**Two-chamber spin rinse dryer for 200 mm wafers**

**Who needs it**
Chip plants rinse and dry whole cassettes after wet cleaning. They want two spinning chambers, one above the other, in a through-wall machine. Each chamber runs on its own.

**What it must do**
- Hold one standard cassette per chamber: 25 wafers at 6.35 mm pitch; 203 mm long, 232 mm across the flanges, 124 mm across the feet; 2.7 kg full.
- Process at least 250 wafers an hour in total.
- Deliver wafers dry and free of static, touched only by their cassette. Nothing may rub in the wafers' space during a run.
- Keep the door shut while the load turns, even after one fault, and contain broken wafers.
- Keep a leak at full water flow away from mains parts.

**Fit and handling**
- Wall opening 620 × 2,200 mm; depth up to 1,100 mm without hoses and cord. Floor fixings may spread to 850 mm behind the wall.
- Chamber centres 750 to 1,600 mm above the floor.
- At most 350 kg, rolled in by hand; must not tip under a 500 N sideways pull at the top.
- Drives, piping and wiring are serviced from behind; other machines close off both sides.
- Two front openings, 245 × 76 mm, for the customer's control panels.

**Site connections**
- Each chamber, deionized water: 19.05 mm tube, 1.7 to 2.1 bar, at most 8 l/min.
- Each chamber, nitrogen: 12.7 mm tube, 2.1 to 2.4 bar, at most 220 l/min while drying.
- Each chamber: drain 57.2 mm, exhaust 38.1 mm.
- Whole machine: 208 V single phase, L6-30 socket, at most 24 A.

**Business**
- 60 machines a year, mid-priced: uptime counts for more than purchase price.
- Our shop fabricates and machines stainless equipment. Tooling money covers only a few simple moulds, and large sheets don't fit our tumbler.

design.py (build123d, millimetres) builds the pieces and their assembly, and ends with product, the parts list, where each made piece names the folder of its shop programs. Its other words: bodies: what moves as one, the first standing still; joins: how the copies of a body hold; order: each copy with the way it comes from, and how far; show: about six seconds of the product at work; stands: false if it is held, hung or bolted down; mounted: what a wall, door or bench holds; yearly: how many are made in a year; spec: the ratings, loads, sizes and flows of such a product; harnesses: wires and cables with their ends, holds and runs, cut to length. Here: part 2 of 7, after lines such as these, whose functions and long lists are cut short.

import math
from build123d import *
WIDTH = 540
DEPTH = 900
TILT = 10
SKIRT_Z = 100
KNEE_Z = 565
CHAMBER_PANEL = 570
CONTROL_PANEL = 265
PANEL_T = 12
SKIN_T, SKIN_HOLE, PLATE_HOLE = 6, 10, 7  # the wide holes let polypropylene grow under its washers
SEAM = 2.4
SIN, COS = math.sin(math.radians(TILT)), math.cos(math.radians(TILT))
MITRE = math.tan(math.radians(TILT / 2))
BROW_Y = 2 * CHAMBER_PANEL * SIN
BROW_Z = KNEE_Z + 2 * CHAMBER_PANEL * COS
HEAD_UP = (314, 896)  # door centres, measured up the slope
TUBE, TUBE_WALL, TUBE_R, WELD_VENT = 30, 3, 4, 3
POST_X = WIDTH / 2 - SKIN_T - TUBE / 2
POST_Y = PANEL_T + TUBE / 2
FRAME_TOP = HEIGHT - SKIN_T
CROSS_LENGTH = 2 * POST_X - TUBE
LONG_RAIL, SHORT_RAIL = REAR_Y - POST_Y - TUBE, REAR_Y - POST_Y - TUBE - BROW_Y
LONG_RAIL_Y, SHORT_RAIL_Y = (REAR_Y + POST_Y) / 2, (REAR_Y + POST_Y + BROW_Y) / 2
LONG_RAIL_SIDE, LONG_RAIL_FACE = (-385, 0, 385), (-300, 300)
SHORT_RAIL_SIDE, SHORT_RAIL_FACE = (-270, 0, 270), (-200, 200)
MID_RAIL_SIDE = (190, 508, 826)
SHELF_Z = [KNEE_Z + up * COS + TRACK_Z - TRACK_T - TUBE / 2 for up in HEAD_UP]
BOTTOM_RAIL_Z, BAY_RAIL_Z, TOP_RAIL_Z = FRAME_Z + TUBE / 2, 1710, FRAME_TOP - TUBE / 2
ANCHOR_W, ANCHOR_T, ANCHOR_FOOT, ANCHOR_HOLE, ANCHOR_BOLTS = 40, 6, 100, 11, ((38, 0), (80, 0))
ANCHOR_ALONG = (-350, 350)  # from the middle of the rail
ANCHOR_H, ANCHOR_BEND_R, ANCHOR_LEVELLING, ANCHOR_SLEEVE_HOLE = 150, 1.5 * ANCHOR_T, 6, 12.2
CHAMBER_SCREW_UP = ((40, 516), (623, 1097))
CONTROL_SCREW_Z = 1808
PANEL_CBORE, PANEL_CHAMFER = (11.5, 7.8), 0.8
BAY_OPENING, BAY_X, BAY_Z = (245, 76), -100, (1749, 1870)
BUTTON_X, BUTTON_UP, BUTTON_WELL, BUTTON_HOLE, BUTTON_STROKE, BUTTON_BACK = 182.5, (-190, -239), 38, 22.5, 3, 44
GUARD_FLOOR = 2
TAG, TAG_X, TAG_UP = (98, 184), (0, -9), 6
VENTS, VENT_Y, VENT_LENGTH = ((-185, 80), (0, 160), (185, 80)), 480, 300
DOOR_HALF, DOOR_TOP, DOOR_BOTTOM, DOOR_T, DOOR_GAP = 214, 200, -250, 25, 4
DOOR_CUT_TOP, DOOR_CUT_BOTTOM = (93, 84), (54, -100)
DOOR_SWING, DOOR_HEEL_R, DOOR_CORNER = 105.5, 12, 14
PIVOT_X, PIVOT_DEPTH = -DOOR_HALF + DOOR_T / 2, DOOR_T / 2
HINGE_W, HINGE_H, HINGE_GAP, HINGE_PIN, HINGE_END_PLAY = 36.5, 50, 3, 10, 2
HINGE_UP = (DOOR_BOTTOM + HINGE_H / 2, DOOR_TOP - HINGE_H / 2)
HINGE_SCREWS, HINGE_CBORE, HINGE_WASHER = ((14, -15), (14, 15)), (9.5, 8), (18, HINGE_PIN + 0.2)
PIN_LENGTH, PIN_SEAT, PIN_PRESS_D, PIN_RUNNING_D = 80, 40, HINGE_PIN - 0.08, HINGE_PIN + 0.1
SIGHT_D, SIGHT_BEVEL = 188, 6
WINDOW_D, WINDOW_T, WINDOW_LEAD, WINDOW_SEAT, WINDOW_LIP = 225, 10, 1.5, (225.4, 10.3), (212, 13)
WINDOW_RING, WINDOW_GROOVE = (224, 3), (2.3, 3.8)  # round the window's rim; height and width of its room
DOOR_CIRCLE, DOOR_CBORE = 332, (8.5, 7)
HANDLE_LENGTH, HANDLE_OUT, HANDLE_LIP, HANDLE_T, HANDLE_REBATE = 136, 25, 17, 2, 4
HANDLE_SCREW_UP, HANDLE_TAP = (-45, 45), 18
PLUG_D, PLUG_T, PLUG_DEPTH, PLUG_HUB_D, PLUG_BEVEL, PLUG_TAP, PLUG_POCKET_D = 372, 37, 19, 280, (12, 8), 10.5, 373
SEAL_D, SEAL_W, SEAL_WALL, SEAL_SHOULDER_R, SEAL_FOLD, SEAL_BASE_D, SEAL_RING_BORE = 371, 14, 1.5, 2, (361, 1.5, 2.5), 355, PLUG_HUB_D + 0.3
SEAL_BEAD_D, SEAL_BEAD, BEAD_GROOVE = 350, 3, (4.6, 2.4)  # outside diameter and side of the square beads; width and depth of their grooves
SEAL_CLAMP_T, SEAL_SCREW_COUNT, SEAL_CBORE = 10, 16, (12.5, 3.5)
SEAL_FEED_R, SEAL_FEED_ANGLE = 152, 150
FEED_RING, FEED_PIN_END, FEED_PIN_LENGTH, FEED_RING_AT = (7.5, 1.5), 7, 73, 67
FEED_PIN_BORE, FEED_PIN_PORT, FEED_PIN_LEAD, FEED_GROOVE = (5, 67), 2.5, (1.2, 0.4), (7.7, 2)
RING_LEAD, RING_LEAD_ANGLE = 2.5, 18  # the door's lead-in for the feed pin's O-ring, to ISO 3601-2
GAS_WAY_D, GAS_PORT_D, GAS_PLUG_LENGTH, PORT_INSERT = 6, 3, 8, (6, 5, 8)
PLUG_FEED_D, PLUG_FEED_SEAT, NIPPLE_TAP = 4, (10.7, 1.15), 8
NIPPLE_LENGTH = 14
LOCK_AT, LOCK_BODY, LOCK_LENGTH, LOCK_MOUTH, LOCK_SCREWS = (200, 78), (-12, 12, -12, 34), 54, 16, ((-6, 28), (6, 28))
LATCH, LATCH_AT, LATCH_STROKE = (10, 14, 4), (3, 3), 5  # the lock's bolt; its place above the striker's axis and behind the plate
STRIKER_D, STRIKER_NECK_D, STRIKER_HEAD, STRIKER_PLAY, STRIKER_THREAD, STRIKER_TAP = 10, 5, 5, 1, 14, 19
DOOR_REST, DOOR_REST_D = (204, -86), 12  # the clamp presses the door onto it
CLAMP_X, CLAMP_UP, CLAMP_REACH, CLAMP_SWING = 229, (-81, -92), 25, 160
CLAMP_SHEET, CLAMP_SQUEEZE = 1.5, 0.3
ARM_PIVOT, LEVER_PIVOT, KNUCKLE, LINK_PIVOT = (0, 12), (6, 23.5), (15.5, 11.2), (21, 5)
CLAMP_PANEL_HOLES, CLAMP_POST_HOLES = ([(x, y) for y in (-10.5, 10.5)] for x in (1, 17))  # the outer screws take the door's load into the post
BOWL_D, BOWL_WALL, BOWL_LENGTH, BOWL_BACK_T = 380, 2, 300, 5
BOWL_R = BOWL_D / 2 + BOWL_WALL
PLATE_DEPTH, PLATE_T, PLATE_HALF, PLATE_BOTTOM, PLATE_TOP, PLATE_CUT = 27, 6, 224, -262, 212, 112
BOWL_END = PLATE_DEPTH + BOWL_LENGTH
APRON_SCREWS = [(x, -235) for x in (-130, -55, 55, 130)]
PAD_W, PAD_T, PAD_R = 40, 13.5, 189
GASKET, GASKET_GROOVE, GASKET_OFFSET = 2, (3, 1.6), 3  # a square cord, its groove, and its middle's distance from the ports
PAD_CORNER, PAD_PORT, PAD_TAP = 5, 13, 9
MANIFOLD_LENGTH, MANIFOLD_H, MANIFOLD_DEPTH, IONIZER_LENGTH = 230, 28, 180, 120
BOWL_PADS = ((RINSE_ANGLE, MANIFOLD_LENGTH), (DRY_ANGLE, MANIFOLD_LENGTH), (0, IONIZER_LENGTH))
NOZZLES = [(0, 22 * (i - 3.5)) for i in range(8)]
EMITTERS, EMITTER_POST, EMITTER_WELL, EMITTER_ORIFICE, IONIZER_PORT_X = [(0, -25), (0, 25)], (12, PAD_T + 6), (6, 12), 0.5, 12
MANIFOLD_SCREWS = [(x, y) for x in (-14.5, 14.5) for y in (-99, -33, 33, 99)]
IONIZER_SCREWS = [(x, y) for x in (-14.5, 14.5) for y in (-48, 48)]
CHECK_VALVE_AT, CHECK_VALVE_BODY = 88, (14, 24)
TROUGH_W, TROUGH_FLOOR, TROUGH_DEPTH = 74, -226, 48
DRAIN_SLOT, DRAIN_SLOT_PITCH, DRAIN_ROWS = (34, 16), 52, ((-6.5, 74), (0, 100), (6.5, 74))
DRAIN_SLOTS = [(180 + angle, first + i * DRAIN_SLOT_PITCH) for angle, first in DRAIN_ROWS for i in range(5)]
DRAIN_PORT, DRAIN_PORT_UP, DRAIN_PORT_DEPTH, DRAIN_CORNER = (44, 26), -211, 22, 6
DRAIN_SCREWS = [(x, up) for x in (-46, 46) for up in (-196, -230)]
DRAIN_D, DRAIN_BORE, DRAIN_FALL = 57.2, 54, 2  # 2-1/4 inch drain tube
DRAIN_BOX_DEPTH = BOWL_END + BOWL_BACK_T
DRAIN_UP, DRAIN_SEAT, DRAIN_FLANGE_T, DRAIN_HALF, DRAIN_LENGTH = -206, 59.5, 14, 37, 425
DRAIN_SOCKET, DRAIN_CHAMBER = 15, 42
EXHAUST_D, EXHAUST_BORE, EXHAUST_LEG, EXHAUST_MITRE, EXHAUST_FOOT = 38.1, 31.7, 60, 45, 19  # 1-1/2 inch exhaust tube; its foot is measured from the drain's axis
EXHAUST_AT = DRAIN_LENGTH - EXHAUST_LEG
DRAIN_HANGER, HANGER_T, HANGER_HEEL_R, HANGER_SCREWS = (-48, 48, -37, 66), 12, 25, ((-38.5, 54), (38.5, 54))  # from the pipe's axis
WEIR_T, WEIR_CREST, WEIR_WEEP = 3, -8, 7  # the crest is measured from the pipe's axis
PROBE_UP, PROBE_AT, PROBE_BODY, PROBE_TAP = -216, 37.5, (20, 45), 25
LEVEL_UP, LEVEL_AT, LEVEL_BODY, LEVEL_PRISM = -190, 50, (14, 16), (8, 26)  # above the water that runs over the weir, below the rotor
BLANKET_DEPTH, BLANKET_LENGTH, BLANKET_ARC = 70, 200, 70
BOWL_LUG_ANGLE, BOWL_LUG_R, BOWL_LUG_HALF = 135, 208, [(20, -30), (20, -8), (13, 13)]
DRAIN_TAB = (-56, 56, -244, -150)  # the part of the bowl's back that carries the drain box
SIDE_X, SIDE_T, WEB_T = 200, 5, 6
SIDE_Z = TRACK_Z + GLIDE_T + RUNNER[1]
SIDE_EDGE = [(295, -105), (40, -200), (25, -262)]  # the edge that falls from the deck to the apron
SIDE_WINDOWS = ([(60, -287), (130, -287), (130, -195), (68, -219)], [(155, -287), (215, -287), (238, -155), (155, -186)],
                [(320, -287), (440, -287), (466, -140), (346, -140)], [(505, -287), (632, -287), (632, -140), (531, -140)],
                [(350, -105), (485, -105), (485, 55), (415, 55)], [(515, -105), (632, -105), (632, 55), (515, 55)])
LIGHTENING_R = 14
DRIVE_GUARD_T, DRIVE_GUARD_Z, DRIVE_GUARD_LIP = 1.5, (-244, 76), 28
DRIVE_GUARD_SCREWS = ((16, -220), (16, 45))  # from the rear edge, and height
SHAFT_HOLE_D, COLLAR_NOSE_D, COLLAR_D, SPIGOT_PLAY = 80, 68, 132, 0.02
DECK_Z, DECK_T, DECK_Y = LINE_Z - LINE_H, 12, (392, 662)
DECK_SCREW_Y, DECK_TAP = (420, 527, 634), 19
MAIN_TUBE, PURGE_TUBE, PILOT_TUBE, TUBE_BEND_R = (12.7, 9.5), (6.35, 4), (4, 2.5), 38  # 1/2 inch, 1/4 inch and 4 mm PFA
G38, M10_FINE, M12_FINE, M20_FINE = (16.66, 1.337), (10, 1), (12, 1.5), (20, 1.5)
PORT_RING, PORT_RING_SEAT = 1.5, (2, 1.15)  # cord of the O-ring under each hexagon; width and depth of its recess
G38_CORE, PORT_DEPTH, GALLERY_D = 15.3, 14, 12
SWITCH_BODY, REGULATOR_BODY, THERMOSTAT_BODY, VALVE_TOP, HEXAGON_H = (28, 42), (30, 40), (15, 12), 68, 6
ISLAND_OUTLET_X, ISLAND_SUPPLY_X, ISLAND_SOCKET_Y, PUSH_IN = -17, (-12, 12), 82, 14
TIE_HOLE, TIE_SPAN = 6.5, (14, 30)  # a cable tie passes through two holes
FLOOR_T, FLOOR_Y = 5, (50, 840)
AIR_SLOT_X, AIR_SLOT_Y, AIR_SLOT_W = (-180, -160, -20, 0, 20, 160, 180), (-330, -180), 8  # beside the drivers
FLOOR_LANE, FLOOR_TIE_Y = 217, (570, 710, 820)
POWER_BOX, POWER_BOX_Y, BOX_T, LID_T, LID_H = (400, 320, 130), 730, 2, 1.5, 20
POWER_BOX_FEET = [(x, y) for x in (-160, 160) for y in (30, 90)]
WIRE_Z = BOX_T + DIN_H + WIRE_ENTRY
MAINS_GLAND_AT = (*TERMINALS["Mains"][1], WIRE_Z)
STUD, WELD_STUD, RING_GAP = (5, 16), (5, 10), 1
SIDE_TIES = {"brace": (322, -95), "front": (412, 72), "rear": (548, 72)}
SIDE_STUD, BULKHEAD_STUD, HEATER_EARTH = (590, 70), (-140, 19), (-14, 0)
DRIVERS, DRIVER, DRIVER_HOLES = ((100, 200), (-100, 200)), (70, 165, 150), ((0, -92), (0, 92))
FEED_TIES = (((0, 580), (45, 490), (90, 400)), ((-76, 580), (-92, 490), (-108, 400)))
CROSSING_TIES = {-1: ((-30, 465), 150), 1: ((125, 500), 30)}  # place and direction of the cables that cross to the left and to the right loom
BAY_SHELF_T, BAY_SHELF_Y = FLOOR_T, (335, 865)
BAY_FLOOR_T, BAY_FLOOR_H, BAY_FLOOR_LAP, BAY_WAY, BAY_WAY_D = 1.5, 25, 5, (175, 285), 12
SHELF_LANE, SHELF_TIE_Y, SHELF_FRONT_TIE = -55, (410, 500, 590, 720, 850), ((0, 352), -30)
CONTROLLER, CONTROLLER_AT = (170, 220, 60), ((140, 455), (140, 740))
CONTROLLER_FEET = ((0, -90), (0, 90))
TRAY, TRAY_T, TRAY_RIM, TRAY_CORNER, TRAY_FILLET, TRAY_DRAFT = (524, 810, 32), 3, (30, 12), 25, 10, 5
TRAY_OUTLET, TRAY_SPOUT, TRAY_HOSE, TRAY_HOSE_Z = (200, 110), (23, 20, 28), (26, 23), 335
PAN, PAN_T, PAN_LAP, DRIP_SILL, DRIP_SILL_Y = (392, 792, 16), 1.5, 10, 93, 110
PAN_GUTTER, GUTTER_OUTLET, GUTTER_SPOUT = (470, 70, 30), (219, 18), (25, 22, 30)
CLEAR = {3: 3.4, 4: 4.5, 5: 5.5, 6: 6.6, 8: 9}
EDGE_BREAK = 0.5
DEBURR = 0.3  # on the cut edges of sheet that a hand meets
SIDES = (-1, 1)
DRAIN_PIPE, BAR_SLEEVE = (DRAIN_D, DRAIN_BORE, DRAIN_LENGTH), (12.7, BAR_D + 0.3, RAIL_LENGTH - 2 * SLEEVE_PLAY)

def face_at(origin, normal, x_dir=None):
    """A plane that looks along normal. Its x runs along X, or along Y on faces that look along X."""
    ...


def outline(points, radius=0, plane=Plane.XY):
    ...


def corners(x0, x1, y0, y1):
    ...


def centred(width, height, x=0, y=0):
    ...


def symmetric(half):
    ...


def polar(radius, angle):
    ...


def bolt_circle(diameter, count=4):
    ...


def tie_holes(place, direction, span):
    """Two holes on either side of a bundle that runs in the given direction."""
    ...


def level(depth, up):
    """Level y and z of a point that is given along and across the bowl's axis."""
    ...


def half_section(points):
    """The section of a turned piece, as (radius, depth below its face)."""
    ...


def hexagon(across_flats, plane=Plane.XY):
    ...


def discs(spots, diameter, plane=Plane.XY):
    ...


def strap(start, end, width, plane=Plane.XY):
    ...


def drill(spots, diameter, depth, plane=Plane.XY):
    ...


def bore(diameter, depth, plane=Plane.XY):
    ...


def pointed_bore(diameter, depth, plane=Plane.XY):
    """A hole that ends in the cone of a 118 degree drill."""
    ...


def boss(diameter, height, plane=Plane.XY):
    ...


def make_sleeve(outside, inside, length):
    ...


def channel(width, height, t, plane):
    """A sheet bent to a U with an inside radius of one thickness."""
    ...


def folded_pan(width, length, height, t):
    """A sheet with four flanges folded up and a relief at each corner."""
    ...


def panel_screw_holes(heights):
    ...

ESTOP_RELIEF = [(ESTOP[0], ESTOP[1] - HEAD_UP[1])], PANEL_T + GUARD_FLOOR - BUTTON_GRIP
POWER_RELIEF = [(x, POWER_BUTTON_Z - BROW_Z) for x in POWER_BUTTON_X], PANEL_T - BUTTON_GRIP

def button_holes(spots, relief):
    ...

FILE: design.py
def door_right_side(gap):
    slip = gap * math.tan(math.radians(22.5))
    return [(DOOR_CUT_BOTTOM[0] + slip, DOOR_BOTTOM - gap), (DOOR_HALF + gap, DOOR_CUT_BOTTOM[1] - slip),
            (DOOR_HALF + gap, DOOR_CUT_TOP[1] + slip), (DOOR_CUT_TOP[0] + slip, DOOR_TOP + gap)]


def make_chamber_panel(head):
    """Its origin is on the bowl's axis; the upper one carries the emergency stop."""
    middle = (head + 0.5) * CHAMBER_PANEL - HEAD_UP[head]
    left = -DOOR_HALF - DOOR_GAP
    with BuildPart() as panel:
        extrude(outline(centred(WIDTH, CHAMBER_PANEL - SEAM, 0, middle)), -PANEL_T)
        chamfer(panel.edges().group_by(Axis.Z)[-1], PANEL_CHAMFER)
        opening = door_right_side(DOOR_GAP) + [(left, DOOR_TOP + DOOR_GAP), (left, DOOR_BOTTOM - DOOR_GAP)]
        extrude(outline(opening, DOOR_CORNER + DOOR_GAP), -PANEL_T, mode=Mode.SUBTRACT)
        drill([(BUTTON_X, up) for up in BUTTON_UP], BUTTON_WELL, PANEL_T)
        for holes, diameter in ((CLAMP_PANEL_HOLES, 4), (CLAMP_POST_HOLES, CLEAR[4])):
            drill([(CLAMP_X + x, CLAMP_UP[head] + y) for x, y in holes], diameter, PANEL_T)
        panel_screw_holes([up - HEAD_UP[head] for up in CHAMBER_SCREW_UP[head]])
        if head:
            button_holes(*ESTOP_RELIEF)
    return panel.part


def make_control_panel():
    with BuildPart() as panel:
        extrude(outline(corners(-WIDTH / 2, WIDTH / 2, SEAM / 2, CONTROL_PANEL)), -PANEL_T)
        chamfer(panel.edges().group_by(Axis.Z)[-1], PANEL_CHAMFER)
        for z in BAY_Z:
            extrude(outline(centred(*BAY_OPENING, BAY_X, z - BROW_Z), 4), -PANEL_T, mode=Mode.SUBTRACT)
        button_holes(*POWER_RELIEF)
        panel_screw_holes([CONTROL_SCREW_Z - BROW_Z])
    return panel.part


SKIN_SCREWS = ([(LONG_RAIL_Y + y, z) for z in (BOTTOM_RAIL_Z, SHELF_Z[0]) for y in LONG_RAIL_SIDE]
               + [(y, SHELF_Z[1]) for y in MID_RAIL_SIDE]
               + [(SHORT_RAIL_Y + y, z) for z in (BAY_RAIL_Z, TOP_RAIL_Z) for y in SHORT_RAIL_SIDE])
LONG_RAIL_SCREWS = [(side * POST_X, y) for side in SIDES for y in LONG_RAIL_FACE]
SHORT_RAIL_SCREWS = [(side * POST_X, y) for side in SIDES for y in SHORT_RAIL_FACE]


def make_side_skin():
    with BuildPart() as skin:
        extrude(outline([(PANEL_T, SKIRT_Z), (DEPTH, SKIRT_Z), (DEPTH, FRAME_TOP), (BROW_Y + PANEL_T, FRAME_TOP),
                         (BROW_Y + PANEL_T, BROW_Z - PANEL_T * MITRE), (PANEL_T, KNEE_Z - PANEL_T * MITRE)]), -SKIN_T)
        drill(SKIN_SCREWS, SKIN_HOLE, SKIN_T)
        for y in ANCHOR_ALONG:
            extrude(outline(centred(ANCHOR_W + 2 * SEAM, 2 * (ANCHOR_H + ANCHOR_LEVELLING), LONG_RAIL_Y + y), 4), -SKIN_T, mode=Mode.SUBTRACT)
    return skin.part


def make_roof():
    with BuildPart() as roof:
        extrude(outline(centred(WIDTH, SHORT_RAIL + 2 * TUBE)), -SKIN_T)
        for x, width in VENTS:
            extrude(outline(centred(width, VENT_LENGTH, x, VENT_Y - SHORT_RAIL_Y), 10), -SKIN_T, mode=Mode.SUBTRACT)
        drill(SHORT_RAIL_SCREWS, SKIN_HOLE, SKIN_T)
    return roof.part


def make_bay_shelf():
    """Bare aluminium, which earths the controllers' cases through the frame."""
    with BuildPart() as shelf:
        half = POST_X + TUBE / 2 - 1
        extrude(outline(corners(-half, half, *(y - SHORT_RAIL_Y for y in BAY_SHELF_Y)), 4), -BAY_SHELF_T)
        drill(SHORT_RAIL_SCREWS, PLATE_HOLE, BAY_SHELF_T)
        drill([(x + u, y + v - SHORT_RAIL_Y) for x, y in CONTROLLER_AT for u, v in CONTROLLER_FEET], 4, BAY_SHELF_T)
        ties = [hole for y in SHELF_TIE_Y for hole in tie_holes((SHELF_LANE, y), 90, TIE_SPAN[1])] + tie_holes(*SHELF_FRONT_TIE, TIE_SPAN[0])
        drill([(x, y - SHORT_RAIL_Y) for x, y in ties], TIE_HOLE, BAY_SHELF_T)
    return shelf.part


BAY_FLOOR_Y = BAY_SHELF_Y[0] + BAY_FLOOR_LAP


def make_bay_floor():
    """Shuts the bay off from the upper head, between the sill's cross tube and the shelf; the origin is under its rear flange."""
    length = BAY_FLOOR_Y - BROW_Y - POST_Y - TUBE / 2
    with BuildPart() as floor:
        extrude(channel(4 * length, BAY_FLOOR_H, BAY_FLOOR_T, Plane.YZ.shift_origin((0, -2 * length, 0))), CROSS_LENGTH / 2, both=True)
        split(bisect_by=Plane.XZ.offset(length), keep=Keep.BOTTOM)
        drill([(BAY_WAY[0], BAY_WAY[1] - BAY_FLOOR_Y)], BAY_WAY_D, -BAY_FLOOR_T)
    return floor.part


def make_floor_plate():
    with BuildPart() as plate:
        half = POST_X + TUBE / 2 - 1
        extrude(outline(corners(-half, half, *(y - LONG_RAIL_Y for y in FLOOR_Y)), 5), -FLOOR_T)
        drill(LONG_RAIL_SCREWS, PLATE_HOLE, FLOOR_T)
        drill([(x + u, y + v - LONG_RAIL_Y) for x, y in DRIVERS for u, v in DRIVER_HOLES], 5, FLOOR_T)
        drill([(x, POWER_BOX_Y + y - LONG_RAIL_Y) for x, y in POWER_BOX_FEET], 5, FLOOR_T)
        drill([(-MAINS_GLAND_AT[0], POWER_BOX_Y + WIRE_Z - LONG_RAIL_Y)], 44, FLOOR_T)
        for x, y in [(side * FLOOR_LANE, y) for side in SIDES for y in FLOOR_TIE_Y] + [place for row in FEED_TIES for place in row]:
            drill(tie_holes((x, y - LONG_RAIL_Y), 90, TIE_SPAN[0]), TIE_HOLE, FLOOR_T)
        for (x, y), direction in CROSSING_TIES.values():
            drill(tie_holes((x, y - LONG_RAIL_Y), direction, TIE_SPAN[0]), TIE_HOLE, FLOOR_T)
        for x in AIR_SLOT_X:
            extrude(strap(*[(x, y) for y in AIR_SLOT_Y], AIR_SLOT_W), -FLOOR_T, mode=Mode.SUBTRACT)
    return plate.part


def tray_well(inset):
    """The drafted well of the drip tray, so far inside its outer face."""
    width, length, depth = TRAY
    with BuildPart() as well:
        extrude(outline(centred(width - 2 * (TRAY_RIM[0] + inset), length - 2 * (TRAY_RIM[1] + inset)), TRAY_CORNER - inset), inset - depth, taper=TRAY_DRAFT)
        fillet(well.edges().group_by(Axis.Z)[0], TRAY_FILLET - inset)
    return well.part


TRAY_HOLES = [((x, y), PLATE_HOLE if y > 0 else SKIN_HOLE) for x, y in LONG_RAIL_SCREWS]  # the rear pair locates it, and it grows forward


def make_drip_tray():
    with BuildPart() as tray:
        extrude(outline(centred(*TRAY[:2])), -TRAY_T)
        add(tray_well(0))
        add(tray_well(TRAY_T), mode=Mode.SUBTRACT)
        for place, diameter in TRAY_HOLES:
            drill([place], diameter, TRAY_T)
        drill([TRAY_OUTLET], TRAY_SPOUT[0], TRAY[2])
    return tray.part


def flange_edges(pan):
    """The cut edges of a folded pan above its bends."""
    return pan.edges().filter_by(lambda edge: edge.center().Z > 4 * PAN_T and edge.length > 2 * PAN_T)


def make_drip_pan(length, brushed=False):
    """Lies between the tracks and starts behind the panel, ahead of the door's joint; its corners are welded tight, and it is open at the rear."""
    width, _, height = PAN
    with BuildPart() as pan:
        add(folded_pan(width, 2 * length, height, PAN_T))
        split(bisect_by=Plane.XZ)
        if brushed:
            open_end = pan.edges().group_by(Axis.Y)[-1].filter_by(lambda edge: edge.center().Z < 4 * PAN_T)
            chamfer(flange_edges(pan) + open_end, DEBURR)
    return pan.part


def make_gutter(brushed=False):
    """Hangs under the pan's edge and the site's joints. Its spout stands beside the lower head's way out, and passes 10 l/min to the site's leak hose."""
    with BuildPart() as gutter:
        add(folded_pan(*PAN_GUTTER, PAN_T))
        drill([GUTTER_OUTLET], GUTTER_SPOUT[1], -PAN_T)
        if brushed:
            chamfer(flange_edges(gutter), DEBURR)
    return gutter.part


# Holders, hooks and tags on the front

def make_label_holder():
    with BuildPart() as holder:
        extrude(outline(centred(165, 60), 2), 3)
        extrude(outline(centred(158, 53), plane=Plane.XY.offset(3)), -1.5, mode=Mode.SUBTRACT)
    return holder.part


def make_card_pocket():
    with BuildPart() as pocket:
        extrude(outline(centred(102, 64), 2), 2.5)
        extrude(outline(centred(92, 64, 0, 5), plane=Plane.XY.offset(2.5)), -1.5, mode=Mode.SUBTRACT)
    return pocket.part


def make_panel_hook():
    with BuildPart() as hook:
        extrude(outline(centred(22, 78), 8), 5)
        fillet(hook.edges().group_by(Axis.Z)[-1], 2)
        prong = [(-32, 4), (-30, 21), (-2, 25), (-2, 19), (-22, 15), (-22, 4)]
        extrude(outline(prong, 2, Plane.YZ), 5, both=True)
    return hook.part


def make_tag_hook():
    reach = PLUG_DEPTH + 8
    with BuildPart() as hook:
        extrude(outline(centred(16, 60, 0, 22), 6), 3)
        boss(3, reach)
        extrude(strap((0, 0), (0, 7), 3, Plane.XY.offset(reach)), 2.5)
    return hook.part


def make_tag(clipped):
    """Hangs by the top of its eye; the origin is on the hook's stem."""
    half, top = TAG[0] / 2, 12
    with BuildPart() as tag:
        extrude(outline(symmetric([(half, top - TAG[1]), (half, top - clipped), (half - clipped, top)])), 0.6)
        drill([(0, -3.5)], 10, 0.6, Plane.XY.offset(0.6))
    return tag.part


# Buttons, for 22.5 mm holes to IEC 60947-5-1

def make_button_body():
    with BuildPart() as body:
        revolve(half_section([(12, -12), (14, -12), (15, -11), (15, 0), (11, 0), (11, 22), (0, 22), (0, 8 + BUTTON_STROKE),
                              (7, 8 + BUTTON_STROKE), (7, 6), (5, 6), (5, -3), (12, -3)]))
        extrude(outline(centred(15, 15), 1.5, Plane.XY.offset(-22)), 22 - BUTTON_BACK)
    return body.part


def make_button_cap(kind):
    crown = {"plain": [(0, -12.5), (10.5, -12.5), (11.8, -11.5)],
             "dimpled": [(0, -8.5), (4.5, -8.5), (4.5, -12.5), (10.5, -12.5), (11.8, -11.5)],
             "mushroom": [(0, -34), (12, -33.5), (21, -31.5), (25, -28), (25, -22), (11.8, -18)]}[kind]
    with BuildPart() as cap:
        revolve(half_section(crown + [(11.8, -7), (4.95, -7), (4.95, 6), (6.9, 6), (6.9, 8), (0, 8)]))
    return cap.part


def make_stop_guard():
    with BuildPart() as guard:
        revolve(outline([(BUTTON_HOLE / 2, 0), (28, 0), (33.5, 28), (30, 28), (25.5, GUARD_FLOOR), (BUTTON_HOLE / 2, GUARD_FLOOR)], plane=Plane.XZ))
    return guard.part


# Door

SEAL_FEED = polar(SEAL_FEED_R, SEAL_FEED_ANGLE)
DOOR_NOTCH = (DOOR_BOTTOM + HINGE_H + HINGE_GAP, DOOR_TOP - HINGE_H - HINGE_GAP)
DOOR_SCREWS = bolt_circle(DOOR_CIRCLE, 8)
FEED_MOUTH = face_at((PIVOT_X, DOOR_NOTCH[1], -PIVOT_DEPTH), (0, 1, 0))
FEED_MOUTH_R = PIN_RUNNING_D / 2 + RING_LEAD * math.tan(math.radians(RING_LEAD_ANGLE))
GAS_WAY_LENGTH = DOOR_HALF + SEAL_FEED[0] + GAS_PORT_D / 2
SEAL_SCREWS = bolt_circle(DOOR_CIRCLE, SEAL_SCREW_COUNT)
PLUG_SHOULDER = SEAL_CLAMP_T + SEAL_W
PLUG_OUTSIDE = [(PLUG_HUB_D / 2, 0), (PLUG_HUB_D / 2, PLUG_SHOULDER), (PLUG_D / 2, PLUG_SHOULDER), (PLUG_D / 2, PLUG_T - PLUG_BEVEL[1]), (PLUG_D / 2 - PLUG_BEVEL[0], PLUG_T)]
PLUG_INSIDE = [(PLUG_HUB_D / 2, PLUG_T), (WINDOW_LIP[0] / 2, WINDOW_LIP[1]), (WINDOW_LIP[0] / 2, WINDOW_SEAT[1]), (WINDOW_SEAT[0] / 2, WINDOW_SEAT[1]), (WINDOW_SEAT[0] / 2, 0)]
WINDOW_RING_AT = (WINDOW_T - WINDOW_LEAD) / 2
PLUG_GROOVE = centred(2 * WINDOW_GROOVE[0], WINDOW_GROOVE[1], WINDOW_D / 2, WINDOW_RING_AT)
SEAL_BASE_SIDE = [(SEAL_BEAD_D / 2 - BEAD_GROOVE[0], 0), (SEAL_BEAD_D / 2 - BEAD_GROOVE[0], BEAD_GROOVE[1]), (SEAL_BEAD_D / 2, BEAD_GROOVE[1]),
                  (SEAL_BEAD_D / 2, SEAL_WALL), (SEAL_BASE_D / 2, SEAL_WALL)]
SEAL_PORT = face_at((*polar(SEAL_BASE_D / 2, SEAL_FEED_ANGLE), -SEAL_W / 2), (*polar(1, SEAL_FEED_ANGLE), 0), (0, 0, 1))
SEAL_FEED_DEPTH = SEAL_W / 2 + 3


def door_outline():
    notch_x = -DOOR_HALF + HINGE_W + DOOR_GAP
    with BuildSketch() as shape:
        Polygon(*door_right_side(0), (notch_x, DOOR_TOP), (notch_x, DOOR_NOTCH[1]), (-DOOR_HALF, DOOR_NOTCH[1]),
                (-DOOR_HALF, DOOR_NOTCH[0]), (notch_x, DOOR_NOTCH[0]), (notch_x, DOOR_BOTTOM), align=None)
        fillet(shape.vertices().filter_by(lambda v: v.X > 0), DOOR_CORNER)
        fillet(shape.vertices().group_by(Axis.X)[1].sort_by(Axis.Y)[1:3], 6.5)
        with Locations((DOOR_HALF - HANDLE_REBATE + 10, 0)):
            RectangleRounded(20, HANDLE_LENGTH + 12, 5.5, mode=Mode.SUBTRACT)
    return shape.sketch


def make_door():
    back = Plane.XY.offset(-DOOR_T)
    with BuildPart() as door:
        extrude(door_outline(), -DOOR_T)
        fillet(door.edges().filter_by(Axis.Y).group_by(Axis.X)[0], DOOR_HEEL_R)
        bore(SIGHT_D, DOOR_T)
        chamfer(door.edges(Select.LAST).sort_by(Axis.Z)[-1], SIGHT_BEVEL)
        bore(PLUG_POCKET_D, PLUG_DEPTH - DOOR_T, back)
        drill(DOOR_SCREWS, CLEAR[4], DOOR_T)
        drill(DOOR_SCREWS, *DOOR_CBORE)
        drill([LOCK_AT], 8, -STRIKER_TAP, back)
        drill([(up, 0) for up in HANDLE_SCREW_UP], 4, HANDLE_TAP, face_at((DOOR_HALF - HANDLE_REBATE, 0, -PIVOT_DEPTH), (1, 0, 0)))
        for side, up in zip(SIDES, DOOR_NOTCH):
            pointed_bore(PIN_RUNNING_D, PIN_SEAT, face_at((PIVOT_X, up, -PIVOT_DEPTH), (0, side, 0)))
        # Nitrogen runs from the upper hinge pin to the seal
        lead_in = half_section([(0, 0), (FEED_MOUTH_R, 0), (PIN_RUNNING_D / 2, RING_LEAD), (0, RING_LEAD)])
        revolve(FEED_MOUTH * lead_in, Axis(FEED_MOUTH.origin, FEED_MOUTH.z_dir), mode=Mode.SUBTRACT)
        bore(GAS_WAY_D, DOOR_NOTCH[1] - SEAL_FEED[1], FEED_MOUTH)
        edge = face_at((-DOOR_HALF, SEAL_FEED[1], -PIVOT_DEPTH), (-1, 0, 0))
        bore(GAS_WAY_D, GAS_WAY_LENGTH, edge)
        drill([SEAL_FEED], GAS_PORT_D, -PIVOT_DEPTH, back)
    return door.part


def make_passage_plug():
    with BuildPart() as plug:
        boss(GAS_WAY_D, -GAS_PLUG_LENGTH)
    return plug.part


def make_door_striker():
    """Stands on the back of the door; the lock's bolt falls behind its head."""
    near = PLATE_DEPTH + PLATE_T + LATCH_AT[1] - DOOR_T - STRIKER_PLAY
    far, r, neck = near + LATCH[2] + 2 * STRIKER_PLAY, STRIKER_D / 2, STRIKER_NECK_D / 2
    with BuildPart() as striker:
        revolve(half_section([(0, 0), (r, 0), (r, near), (neck, near), (neck, far), (r, far), (r, far + 2), (neck, far + STRIKER_HEAD), (0, far + STRIKER_HEAD)]))
        extrude(hexagon(11), -3)
        boss(8, STRIKER_THREAD)
    return striker.part


def latch_outline(play=0, stroke=0):
    return outline(corners(-LATCH[0] / 2 - play, LATCH[0] / 2 + play, LATCH_AT[0], LATCH_AT[0] + LATCH[1] + stroke), plane=Plane.XY.offset(play - LATCH_AT[1]))


def latch_heel(play=0, stroke=0):
    top = LATCH_AT[0] + LATCH[1]
    return outline(corners(-LATCH[0] / 2 - 2 - play, LATCH[0] / 2 + 2 + play, top - 3, top + stroke), plane=Plane.XY.offset(play - LATCH_AT[1]))


def make_door_lock():
    """A spring shoots its bolt and a solenoid draws it; its contacts close only with the striker caught."""
    play = 0.05
    with BuildPart() as lock:
        extrude(outline(corners(*LOCK_BODY), 3), -LOCK_LENGTH)
        bore(LOCK_MOUTH, LOCK_MOUTH)
        for room in (latch_outline, latch_heel):
            extrude(room(play, LATCH_STROKE), -LATCH[2] - 2 * play, mode=Mode.SUBTRACT)
        drill(LOCK_SCREWS, CLEAR[4], LOCK_LENGTH)
    return lock.part


def make_lock_bolt():
    with BuildPart() as bolt:
        extrude(latch_outline(), -LATCH[2])
        extrude(latch_heel(), -LATCH[2])
    return bolt.part


def make_door_rest():
    top = Plane.XY.offset(PLATE_DEPTH - DOOR_T)
    with BuildPart() as rest:
        boss(DOOR_REST_D, DOOR_T - PLATE_DEPTH, top)
        chamfer(rest.edges().sort_by(Axis.Z)[-1], EDGE_BREAK)
        boss(5, -PLATE_T)
        extrude(hexagon(3, top), -1.5, mode=Mode.SUBTRACT)
    return rest.part


def make_window():
    """Its rim seals, so that no screw has to keep the ring squeezed; the chamfered face goes in first."""
    with BuildPart() as window:
        boss(WINDOW_D, -WINDOW_T)
        chamfer(window.edges().sort_by(Axis.Z)[-1], WINDOW_LEAD)
    return window.part


def make_door_plug():
    """Holds the window in its bore, and on its hub the two rings that carry the inflatable seal into the bowl's mouth."""
    with BuildPart() as plug:
        revolve(half_section(PLUG_OUTSIDE + PLUG_INSIDE))
        revolve(half_section(PLUG_GROOVE), mode=Mode.SUBTRACT)
        drill(DOOR_SCREWS + SEAL_SCREWS, 4, PLUG_TAP, Plane.XY.offset(-PLUG_SHOULDER))
    return plug.part


def seal_profile(inset):
    """The section of the door seal's crown and walls, so far inside its outer face; each wall has a fold."""
    diameter, width, depth = SEAL_FOLD
    with BuildSketch(Plane.XZ) as section:
        Polygon(*corners((SEAL_BEAD_D - SEAL_BEAD) / 2, SEAL_D / 2 - inset, inset - SEAL_W, -inset), align=None)
        fillet(section.vertices().group_by(Axis.X)[-1], SEAL_SHOULDER_R - inset)
        with Locations((diameter / 2, 0), (diameter / 2, -SEAL_W)):
            RectangleRounded(width + 2 * inset, 2 * (depth + inset), width / 3 + inset, mode=Mode.SUBTRACT)
    return section.sketch


def make_door_seal():
    """One moulding, open inward like a tyre, its beads drawn unsqueezed. Gas opens the folds and lifts the crown to the bowl, and the rubber draws it back."""
    with BuildPart() as seal:
        revolve(seal_profile(0))
        revolve(seal_profile(SEAL_WALL), mode=Mode.SUBTRACT)
        for depth in (SEAL_BEAD / 2, SEAL_W - SEAL_BEAD / 2):
            revolve(outline(centred(SEAL_BEAD, SEAL_BEAD, (SEAL_BEAD_D - SEAL_BEAD) / 2, -depth), EDGE_BREAK, Plane.XZ))
    return seal.part


def mirrored_side(points):
    return [(r, SEAL_W - depth) for r, depth in reversed(points)]


def make_seal_base():
    """The seal is stretched over its rim. Plug and clamp close on its faces and squeeze each bead by a fifth, behind a lip that keeps it in."""
    side = [(SEAL_RING_BORE / 2, 0), *SEAL_BASE_SIDE]
    with BuildPart() as base:
        revolve(half_section(side + mirrored_side(side)))
        drill(DOOR_SCREWS + SEAL_SCREWS, CLEAR[4], SEAL_W)
        drill([SEAL_FEED], *PLUG_FEED_SEAT)
        drill([SEAL_FEED], PLUG_FEED_D, SEAL_FEED_DEPTH)
        bore(PLUG_FEED_D, SEAL_BASE_D / 2 - SEAL_FEED_R, SEAL_PORT)
    return base.part


def make_seal_clamp():
    """Its own screws take the beads' squeeze and the gas pressure, so that the door's screws carry neither."""
    with BuildPart() as clamp:
        add(make_sleeve(PLUG_D, SEAL_RING_BORE, SEAL_CLAMP_T))
        drill(DOOR_SCREWS + SEAL_SCREWS, CLEAR[4], SEAL_CLAMP_T)
        drill(SEAL_SCREWS, *SEAL_CBORE)
        drill([SEAL_FEED], *PLUG_FEED_SEAT)
        drill([SEAL_FEED], PLUG_FEED_D, SEAL_CLAMP_T)
    return clamp.part


def hinge_outline(side):
    left = -DOOR_T / 2
    with BuildSketch() as shape:
        Polygon(*corners(left, left + HINGE_W, -HINGE_H / 2, HINGE_H / 2), align=None)
        fillet(shape.vertices().filter_by(lambda v: v.X < 0 < side * v.Y), DOOR_CORNER)
        fillet(shape.vertices().filter_by(lambda v: side * v.Y < 0 < v.X), 3)
    return shape.sketch


def pin_seat(side):
    return HINGE_H / 2 + FEED_PIN_END + 1 if side > 0 else PIN_SEAT


def make_hinge_block(side):
    """side 1 is the upper block, which has the port for the door seal."""
    back = Plane.XY.offset(-PLATE_DEPTH)
    with BuildPart() as block:
        extrude(hinge_outline(side), -PLATE_DEPTH)
        drill(HINGE_SCREWS, CLEAR[5], PLATE_DEPTH)
        drill(HINGE_SCREWS, *HINGE_CBORE)
        bore(PIN_PRESS_D, pin_seat(side), face_at((0, -side * HINGE_H / 2, -PIVOT_DEPTH), (0, -side, 0)))
        if side > 0:
            bore(PLUG_FEED_D, PIVOT_DEPTH - PLATE_DEPTH, back)
            bore(PORT_INSERT[0], -PORT_INSERT[2] - 1, back)
    return block.part


def make_feed_pin():
    """The upper hinge pin; nitrogen enters at its side and leaves at its lower end."""
    r, (root, width), (lead, ease) = HINGE_PIN / 2, FEED_GROOVE, FEED_PIN_LEAD
    with BuildPart() as pin:
        revolve(half_section([(0, 0), (r - ease, 0), (r, lead), (r, FEED_PIN_LENGTH - lead), (r - ease, FEED_PIN_LENGTH), (0, FEED_PIN_LENGTH)]))
        revolve(half_section(corners(root / 2, r, FEED_RING_AT - width / 2, FEED_RING_AT + width / 2)), mode=Mode.SUBTRACT)
        bore(FEED_PIN_BORE[0], -FEED_PIN_BORE[1], Plane.XY.offset(-FEED_PIN_LENGTH))
        bore(FEED_PIN_PORT, HINGE_PIN, face_at((0, HINGE_PIN, -FEED_PIN_END), (0, 1, 0)))
    return pin.part


def make_door_handle():
    t = HANDLE_T
    with BuildPart() as handle:
        with BuildSketch(Plane.XZ) as section:
            Polygon((0, 3 - DOOR_T), (t, 3 - DOOR_T), (t, HANDLE_OUT), (t - HANDLE_LIP, HANDLE_OUT),
                    (t - HANDLE_LIP, HANDLE_OUT - t), (0, HANDLE_OUT - t), align=None)
            fillet(section.vertices().sort_by_distance((t, HANDLE_OUT, 0))[0], 2 * t)
            fillet(section.vertices().sort_by_distance((0, HANDLE_OUT - t, 0))[0], t)
        extrude(amount=HANDLE_LENGTH / 2, both=True)
        fillet(handle.edges().filter_by(Axis.Z).group_by(Axis.X)[0], 4)
        drill([(up, 0) for up in HANDLE_SCREW_UP], CLEAR[4], t, face_at((t, 0, -PIVOT_DEPTH), (1, 0, 0)))
    return handle.part


# Toggle clamp

def make_clamp_base():
    with BuildPart() as base:
        extrude(outline(corners(-5, 25, -15, 15), 3), CLAMP_SHEET)
        for start in (-6.2, 4.7):
            extrude(outline([(-4, 0), (25, 0), (25, 9), (12, 9), (4, 16), (-4, 16)], plane=Plane.XZ.offset(start)), CLAMP_SHEET)
        extrude(discs([ARM_PIVOT, LINK_PIVOT], 2.5, Plane.XZ), 6.6, both=True)
        drill(CLAMP_PANEL_HOLES + CLAMP_POST_HOLES, CLEAR[4], CLAMP_SHEET, Plane.XY.offset(CLAMP_SHEET))
    return base.part


def make_clamp_arm():
    with BuildPart() as arm:
        for start, end in ((ARM_PIVOT, LEVER_PIVOT), ((2, 18), (-CLAMP_REACH, 18))):
            extrude(strap(start, end, 7, Plane.XZ), 3, both=True)
        extrude(discs([ARM_PIVOT], 6, Plane.XZ), 4.6, both=True)
        spindle = Plane.XY.shift_origin((-CLAMP_REACH, 0, 0))
        boss(4, 19, spindle.offset(7))
        extrude(hexagon(8, spindle.offset(12)), 12)
        extrude(discs([LEVER_PIVOT], 2.5, Plane.XZ), 4.6, both=True)
        drill([ARM_PIVOT], 2.6, 12, Plane.XZ.offset(6))
    return arm.part


def make_clamp_pad():
    with BuildPart() as pad:
        revolve(outline([(0, -CLAMP_SQUEEZE), (8.5, -CLAMP_SQUEEZE), (8.5, 3), (5, 10), (2, 10), (2, 7), (0, 7)], plane=Plane.XZ))
    return pad.part


def make_clamp_lever():
    with BuildPart() as lever:
        for start in (-4.6, 3.1):
            extrude(strap(LEVER_PIVOT, KNUCKLE, 5.4, Plane.XZ.offset(start)), CLAMP_SHEET)
            extrude(strap(LEVER_PIVOT, (18, 24.5), 5.4, Plane.XZ.offset(start)), CLAMP_SHEET)
        extrude(outline(corners(16, 22, 21.5, 27.5), plane=Plane.XZ), 4.6, both=True)
        boss(4, 22, face_at((22, 0, 25), (1, 0, 0)))
        extrude(discs([KNUCKLE], 2.5, Plane.XZ), 4, both=True)
        drill([LEVER_PIVOT], 2.6, 12, Plane.XZ.offset(6))
    return lever.part


def make_clamp_grip():
    with BuildPart() as grip:
        with BuildSketch(Plane.XZ):
            with BuildLine():
                Polyline((0, 29), (0, 22), (2, 22), (2, 0), (3.4, 0))
                ThreePointArc((3.4, 0), (6.5, 16), (4.5, 26))
                ThreePointArc((4.5, 26), (2.7, 28.2), (0, 29))
            make_face()
        revolve()
    return grip.part


def make_clamp_link():
    """Its horn stops the lever just after the knuckle has passed centre."""
    with BuildPart() as link:
        extrude(strap(LINK_PIVOT, KNUCKLE, 5, Plane.XZ), 3, both=True)
        extrude(strap(LINK_PIVOT, (20, 19), 5, Plane.XZ), 3, both=True)
        drill([LINK_PIVOT, KNUCKLE], 2.6, 12, Plane.XZ.offset(6))
    return link.part


# Bowl

def radial(angle, depth, radius):
    """A place on the bowl's wall: x across, y rearward, z outward."""
    return Rot(0, 0, -angle) * Pos(0, radius, -depth) * Rot(-90, 0, 0)


HINGE_TAPS = [(PIVOT_X + x, up + y) for up in HINGE_UP for x, y in HINGE_SCREWS]
LOCK_TAPS = [(LOCK_AT[0] + x, LOCK_AT[1] + y) for x, y in LOCK_SCREWS]
APRON_SINK = 13.4  # for ISO 10642 M6

def make_front_plate():
    with BuildPart() as plate:
        extrude(outline([(-PLATE_HALF, PLATE_BOTTOM), (PLATE_HALF, PLATE_BOTTOM), (PLATE_HALF, PLATE_TOP - PLATE_CUT),
                         (PLATE_HALF - PLATE_CUT, PLATE_TOP), (-PLATE_HALF, PLATE_TOP)], 8), -PLATE_T)
        bore(2 * BOWL_R, PLATE_T)
        drill([*HINGE_TAPS, DOOR_REST], 5, PLATE_T)
        drill([(PIVOT_X, HINGE_UP[1])], 14, PLATE_T)
        drill([(BUTTON_X, up) for up in BUTTON_UP], BUTTON_HOLE, PLATE_T)
        drill([LOCK_AT], LOCK_MOUTH, PLATE_T)
        drill(LOCK_TAPS, 4, PLATE_T)
        with Locations(*APRON_SCREWS):
            CounterSinkHole(CLEAR[6] / 2, APRON_SINK / 2, counter_sink_angle=90)
    return plate.part


def pad_outline(length, plane=Plane.XY):
    return outline(centred(PAD_W, length), PAD_CORNER, plane)


def drain_port():
    return outline(centred(*DRAIN_PORT, 0, DRAIN_PORT_UP), DRAIN_CORNER)


def gasket_track(size, width):
    """A band that runs round ports of this overall size."""
    with BuildSketch() as track:
        for side, mode in ((1, Mode.ADD), (-1, Mode.SUBTRACT)):
            reach = GASKET_OFFSET + side * width / 2
            RectangleRounded(size[0] + 2 * reach, size[1] + 2 * reach, DRAIN_CORNER + reach, mode=mode)
    return track.sketch


def port_row(ports):
    return PAD_PORT, ports[-1][1] - ports[0][1] + PAD_PORT


def make_bowl_shell():
    with BuildPart() as shell:
        add(make_sleeve(2 * BOWL_R, BOWL_D, BOWL_LENGTH))
        for angle, length in BOWL_PADS:
            extrude(pad_outline(length, Plane(radial(angle, MANIFOLD_DEPTH - PLATE_DEPTH, BOWL_R + 1))), -8, mode=Mode.SUBTRACT)
        with BuildSketch(*[Plane(radial(angle, depth - PLATE_DEPTH, BOWL_R + 1)) for angle, depth in DRAIN_SLOTS]):
            SlotOverall(*DRAIN_SLOT, rotation=90)
        extrude(amount=-8, mode=Mode.SUBTRACT)
    return shell.part


def make_bowl_back():
    with BuildPart() as back:
        boss(2 * BOWL_R, -BOWL_BACK_T)
        extrude(outline(corners(*DRAIN_TAB), 6), -BOWL_BACK_T)
        bore(SHAFT_HOLE_D, BOWL_BACK_T)
        extrude(drain_port(), -BOWL_BACK_T, mode=Mode.SUBTRACT)
        drill(DRAIN_SCREWS, 5, BOWL_BACK_T)
    return back.part


TROUGH_H = round(-TROUGH_FLOOR - math.sqrt(BOWL_R ** 2 - (TROUGH_W / 2 - BOWL_WALL) ** 2), 1)


def make_trough():
    with BuildPart() as trough:
        extrude(channel(TROUGH_W, TROUGH_H, BOWL_WALL, Plane.XY), TROUGH_DEPTH - BOWL_END)
    return trough.part


def make_trough_cap():
    with BuildPart() as cap:
        extrude(outline(corners(-TROUGH_W / 2, TROUGH_W / 2, 0, 60), 2 * BOWL_WALL), BOWL_WALL)
        drill([(0, -TROUGH_FLOOR)], 2 * BOWL_R, -BOWL_WALL)
    return cap.part


def make_bowl_pad(length, ports, screws):
    with BuildPart() as pad:
        extrude(pad_outline(length), -PAD_T)
        drill(ports, PAD_PORT, PAD_T)
        drill(screws, 4, PAD_TAP)
        extrude(gasket_track(port_row(ports), GASKET_GROOVE[0]), -GASKET_GROOVE[1], mode=Mode.SUBTRACT)
    return pad.part


def make_gasket(size):
    """Drawn as cut; the joint closes face to face and squeezes it by a fifth."""
    with BuildPart() as gasket:
        extrude(gasket_track(size, GASKET), GASKET)
    return gasket.part


def make_bowl_lug():
    with BuildPart() as lug:
        extrude(outline(symmetric(BOWL_LUG_HALF), 5), WEB_T)
        drill([(0, -BOWL_LUG_R)], 2 * BOWL_R, -WEB_T)
        bore(7, -WEB_T)
    return lug.part


MANIFOLD_INLET, MANIFOLD_GALLERY = face_at((0, MANIFOLD_LENGTH / 2, MANIFOLD_H / 2), (0, 1, 0)), MANIFOLD_LENGTH / 2 - NOZZLES[0][1] + 5


def make_manifold(purged):
    top = Plane.XY.offset(MANIFOLD_H)
    with BuildPart() as manifold:
        extrude(pad_outline(MANIFOLD_LENGTH), MANIFOLD_H)
        bore(GALLERY_D, MANIFOLD_GALLERY, MANIFOLD_INLET)
        bore(G38[0], PORT_DEPTH, MANIFOLD_INLET)
        drill(NOZZLES, 8, -MANIFOLD_H / 2)
        drill(MANIFOLD_SCREWS, CLEAR[4], MANIFOLD_H, top)
        if purged:
            drill([(0, CHECK_VALVE_AT)], M10_FINE[0], MANIFOLD_H / 2, top)
    return manifold.part


def make_nozzle(orifice):
    with BuildPart() as nozzle:
        boss(8, 8)
        boss(11, 2 - PAD_T)
        extrude(hexagon(9, Plane.XY.offset(2 - PAD_T)), -5)
        bore(4, 21, Plane.XY.offset(8))
        bore(orifice, 30, Plane.XY.offset(8))
    return nozzle.part


def make_ionizer():
    """Each needle stands back in a well of its post; nitrogen sweeps the wells dry and carries the ions to the wafers."""
    tips, rear = Plane.XY.offset(-EMITTER_POST[1]), face_at((0, IONIZER_LENGTH / 2, MANIFOLD_H / 2), (0, 1, 0))
    port = rear.shift_origin(rear.origin + (IONIZER_PORT_X, 0, 0)).offset(PUSH_IN)
    with BuildPart() as ionizer:
        extrude(pad_outline(IONIZER_LENGTH), MANIFOLD_H)
        chamfer(ionizer.edges().group_by(Axis.Z)[-1], 1.5)
        extrude(discs(EMITTERS, EMITTER_POST[0]), -EMITTER_POST[1])
        drill(EMITTERS, EMITTER_WELL[0], -EMITTER_WELL[1], tips)
        extrude(discs(EMITTERS, 1.5, tips.offset(2)), EMITTER_WELL[1])
        boss(10, 12, rear)
        boss(11, -PUSH_IN - PAD_CORNER, port)
        bore(PURGE_TUBE[0], PUSH_IN, port)
        bore(PURGE_TUBE[1], IONIZER_LENGTH / 2, port)
        extrude(outline(corners(0, IONIZER_PORT_X + 3, EMITTERS[0][1] - 3, EMITTERS[1][1] + 3), 2, Plane.XY.offset(MANIFOLD_H / 2)), 3, both=True, mode=Mode.SUBTRACT)
        drill([(x + 2, y) for x, y in EMITTERS], EMITTER_ORIFICE, -EMITTER_POST[1] - MANIFOLD_H / 2, tips)
        drill(IONIZER_SCREWS, CLEAR[4], -MANIFOLD_H)
    return ionizer.part


def make_blanket():
    """The patch at its rear edge covers the thermostat and the joints of the leads."""
    with BuildPart() as blanket:
        for arc, thickness, start in ((BLANKET_ARC, 2, 0), (10, 7, BLANKET_LENGTH - 35)):
            revolve(Rot(0, 0, -arc / 2) * half_section(corners(BOWL_R, BOWL_R + thickness, start, BLANKET_LENGTH)), revolution_arc=arc)
    return blanket.part


# Drain

DRAIN_FACE = corners(-55, 55, -243, -168)
DRAIN_BODY = corners(-DRAIN_HALF, DRAIN_HALF, DRAIN_FACE[0][1], DRAIN_FACE[2][1])
DRAIN_AXIS = Pos(0, DRAIN_UP, -DRAIN_SEAT) * Rot(TILT - DRAIN_FALL, 0, 0)
PROBE_PORT, LEVEL_PORT = (face_at((DRAIN_HALF, up, -depth), (1, 0, 0)) for up, depth in ((PROBE_UP, PROBE_AT), (LEVEL_UP, LEVEL_AT)))
EXHAUST_PORT = face_at((0, DRAIN_D / 2, -EXHAUST_AT), (0, 1, 0))
DRAIN_Y, DRAIN_Z = level(DRAIN_BOX_DEPTH + DRAIN_SEAT, DRAIN_UP)
GUARD_Y = DECK_Y[1] + 2 * DRIVE_GUARD_T
HANGER_Z = round(DRAIN_Z - (GUARD_Y + HANGER_T / 2 - DRAIN_Y) * math.tan(math.radians(DRAIN_FALL)))


def make_drain_box():
    seat = Plane(DRAIN_AXIS)
    with BuildPart() as box:
        extrude(outline(DRAIN_FACE, DRAIN_CORNER), -DRAIN_FLANGE_T)
        extrude(outline(DRAIN_BODY, DRAIN_CORNER), -DRAIN_SEAT - 2 * DRAIN_SOCKET)
        split(bisect_by=seat.offset(-DRAIN_SOCKET), keep=Keep.TOP)
        bore(DRAIN_D, DRAIN_SOCKET, seat)
        bore(DRAIN_BORE, -DRAIN_CHAMBER, seat)
        extrude(drain_port(), -DRAIN_PORT_DEPTH, mode=Mode.SUBTRACT)
        extrude(Pos(0, DRAIN_PORT_UP) * gasket_track(DRAIN_PORT, GASKET_GROOVE[0]), -GASKET_GROOVE[1], mode=Mode.SUBTRACT)
        drill(DRAIN_SCREWS, CLEAR[5], DRAIN_FLANGE_T)
        bore(M20_FINE[0], PROBE_TAP, PROBE_PORT)
        bore(M10_FINE[0], PORT_DEPTH, LEVEL_PORT)
        bore(M10_FINE[0] - M10_FINE[1], PROBE_TAP, LEVEL_PORT)
    return box.part


def make_drain_pipe():
    """Water runs on to the site's trap; the nitrogen leaves through the crown."""
    with BuildPart() as pipe:
        add(make_sleeve(*DRAIN_PIPE))
        bore(EXHAUST_D, DRAIN_D / 2, EXHAUST_PORT)
    return pipe.part


def make_exhaust_stub():
    """Two, welded at their mitres, rise from the drain pipe and turn rearward to the site's exhaust line; the origin is in the mitre."""
    with BuildPart() as stub:
        with Locations((0, 0, EXHAUST_D)):
            add(make_sleeve(EXHAUST_D, EXHAUST_BORE, EXHAUST_LEG + EXHAUST_D))
        split(bisect_by=Plane(Rot(EXHAUST_MITRE, 0, 0)), keep=Keep.BOTTOM)
    return stub.part


def make_drain_weir():
    """Keeps the resistivity probe under water during the rinse; its notch empties the box afterwards."""
    with BuildPart() as weir:
        boss(DRAIN_BORE, -WEIR_T)
        split(bisect_by=Plane.XZ.offset(-WEIR_CREST))
        drill([(0, -DRAIN_BORE / 2)], WEIR_WEEP, WEIR_T)
    return weir.part


def make_drain_hanger():
    """A stirrup that carries the free end of the drain pipe from the drive guard."""
    with BuildPart() as hanger:
        with BuildSketch() as shape:
            Polygon(*corners(*DRAIN_HANGER), align=None)
            fillet(shape.vertices().group_by(Axis.Y)[0], HANGER_HEEL_R)
            add(strap((0, 0), (0, DRAIN_HANGER[3]), DRAIN_D + 0.8), mode=Mode.SUBTRACT)
            fillet(shape.vertices().group_by(Axis.Y)[-1], DRAIN_CORNER)
        extrude(amount=-HANGER_T)
        drill(HANGER_SCREWS, CLEAR[5], HANGER_T)
    return hanger.part


def port_ring_recess(thread_d):
    """A parallel thread seals on an O-ring under its hexagon, as in ISO 1179 and ISO 9974."""
    width, depth = PORT_RING_SEAT
    revolve(half_section(corners(thread_d / 2, round(thread_d) / 2 + width, -depth, 0)), mode=Mode.SUBTRACT)


def make_screw_in(thread_d, thread_length, flats, body, tip=None, passage=0, sealed=True):
    """A sensor, switch or heater that screws into a port: hexagon and body outside, tip inside, as (diameter, length)."""
    with BuildPart() as unit:
        boss(thread_d, -thread_length)
        extrude(hexagon(flats), HEXAGON_H)
        if sealed:
            port_ring_recess(thread_d)
        if body:
            boss(*body, Plane.XY.offset(HEXAGON_H))
            chamfer(unit.edges().group_by(Axis.Z)[-1], 0.8)
        if tip:
            boss(tip[0], -tip[1])
        if passage:
            Hole(passage / 2)
    return unit.part


def make_nipple(tube, flats, passage):
    with BuildPart() as nipple:
        add(make_screw_in(5, 5, flats, (flats, NIPPLE_LENGTH), passage=passage, sealed=False))
        bore(tube[0], -NIPPLE_LENGTH, Plane.XY.offset(HEXAGON_H))
    return nipple.part


# Head frame

def web_foot(depth):
    """Where a cross plate at this depth ends, just above the runners."""
    return round((SIDE_Z + 6 + (depth + WEB_T) * SIN) / COS)


def make_head_side():
    nose = PLATE_DEPTH + PLATE_T
    with BuildPart() as side:
        extrude(outline([((nose + SIDE_Z * SIN) / COS, SIDE_Z), (DECK_Y[1], SIDE_Z), (DECK_Y[1], DECK_Z), (DECK_Y[0], DECK_Z),
                         *SIDE_EDGE, level(nose, PLATE_BOTTOM)], 3), -SIDE_T)
        for window in SIDE_WINDOWS:
            extrude(outline(window, LIGHTENING_R), -SIDE_T, mode=Mode.SUBTRACT)
        drill([(y, DECK_Z - DECK_T / 2) for y in DECK_SCREW_Y], CLEAR[4], SIDE_T)
        drill([(GUARD_Y - y, z) for y, z in DRIVE_GUARD_SCREWS], 4, SIDE_T)
        drill([SIDE_STUD], STUD[0], SIDE_T)
        drill([hole for place in SIDE_TIES.values() for hole in tie_holes(place, 0, TIE_SPAN[0])], TIE_HOLE, SIDE_T)
    return side.part
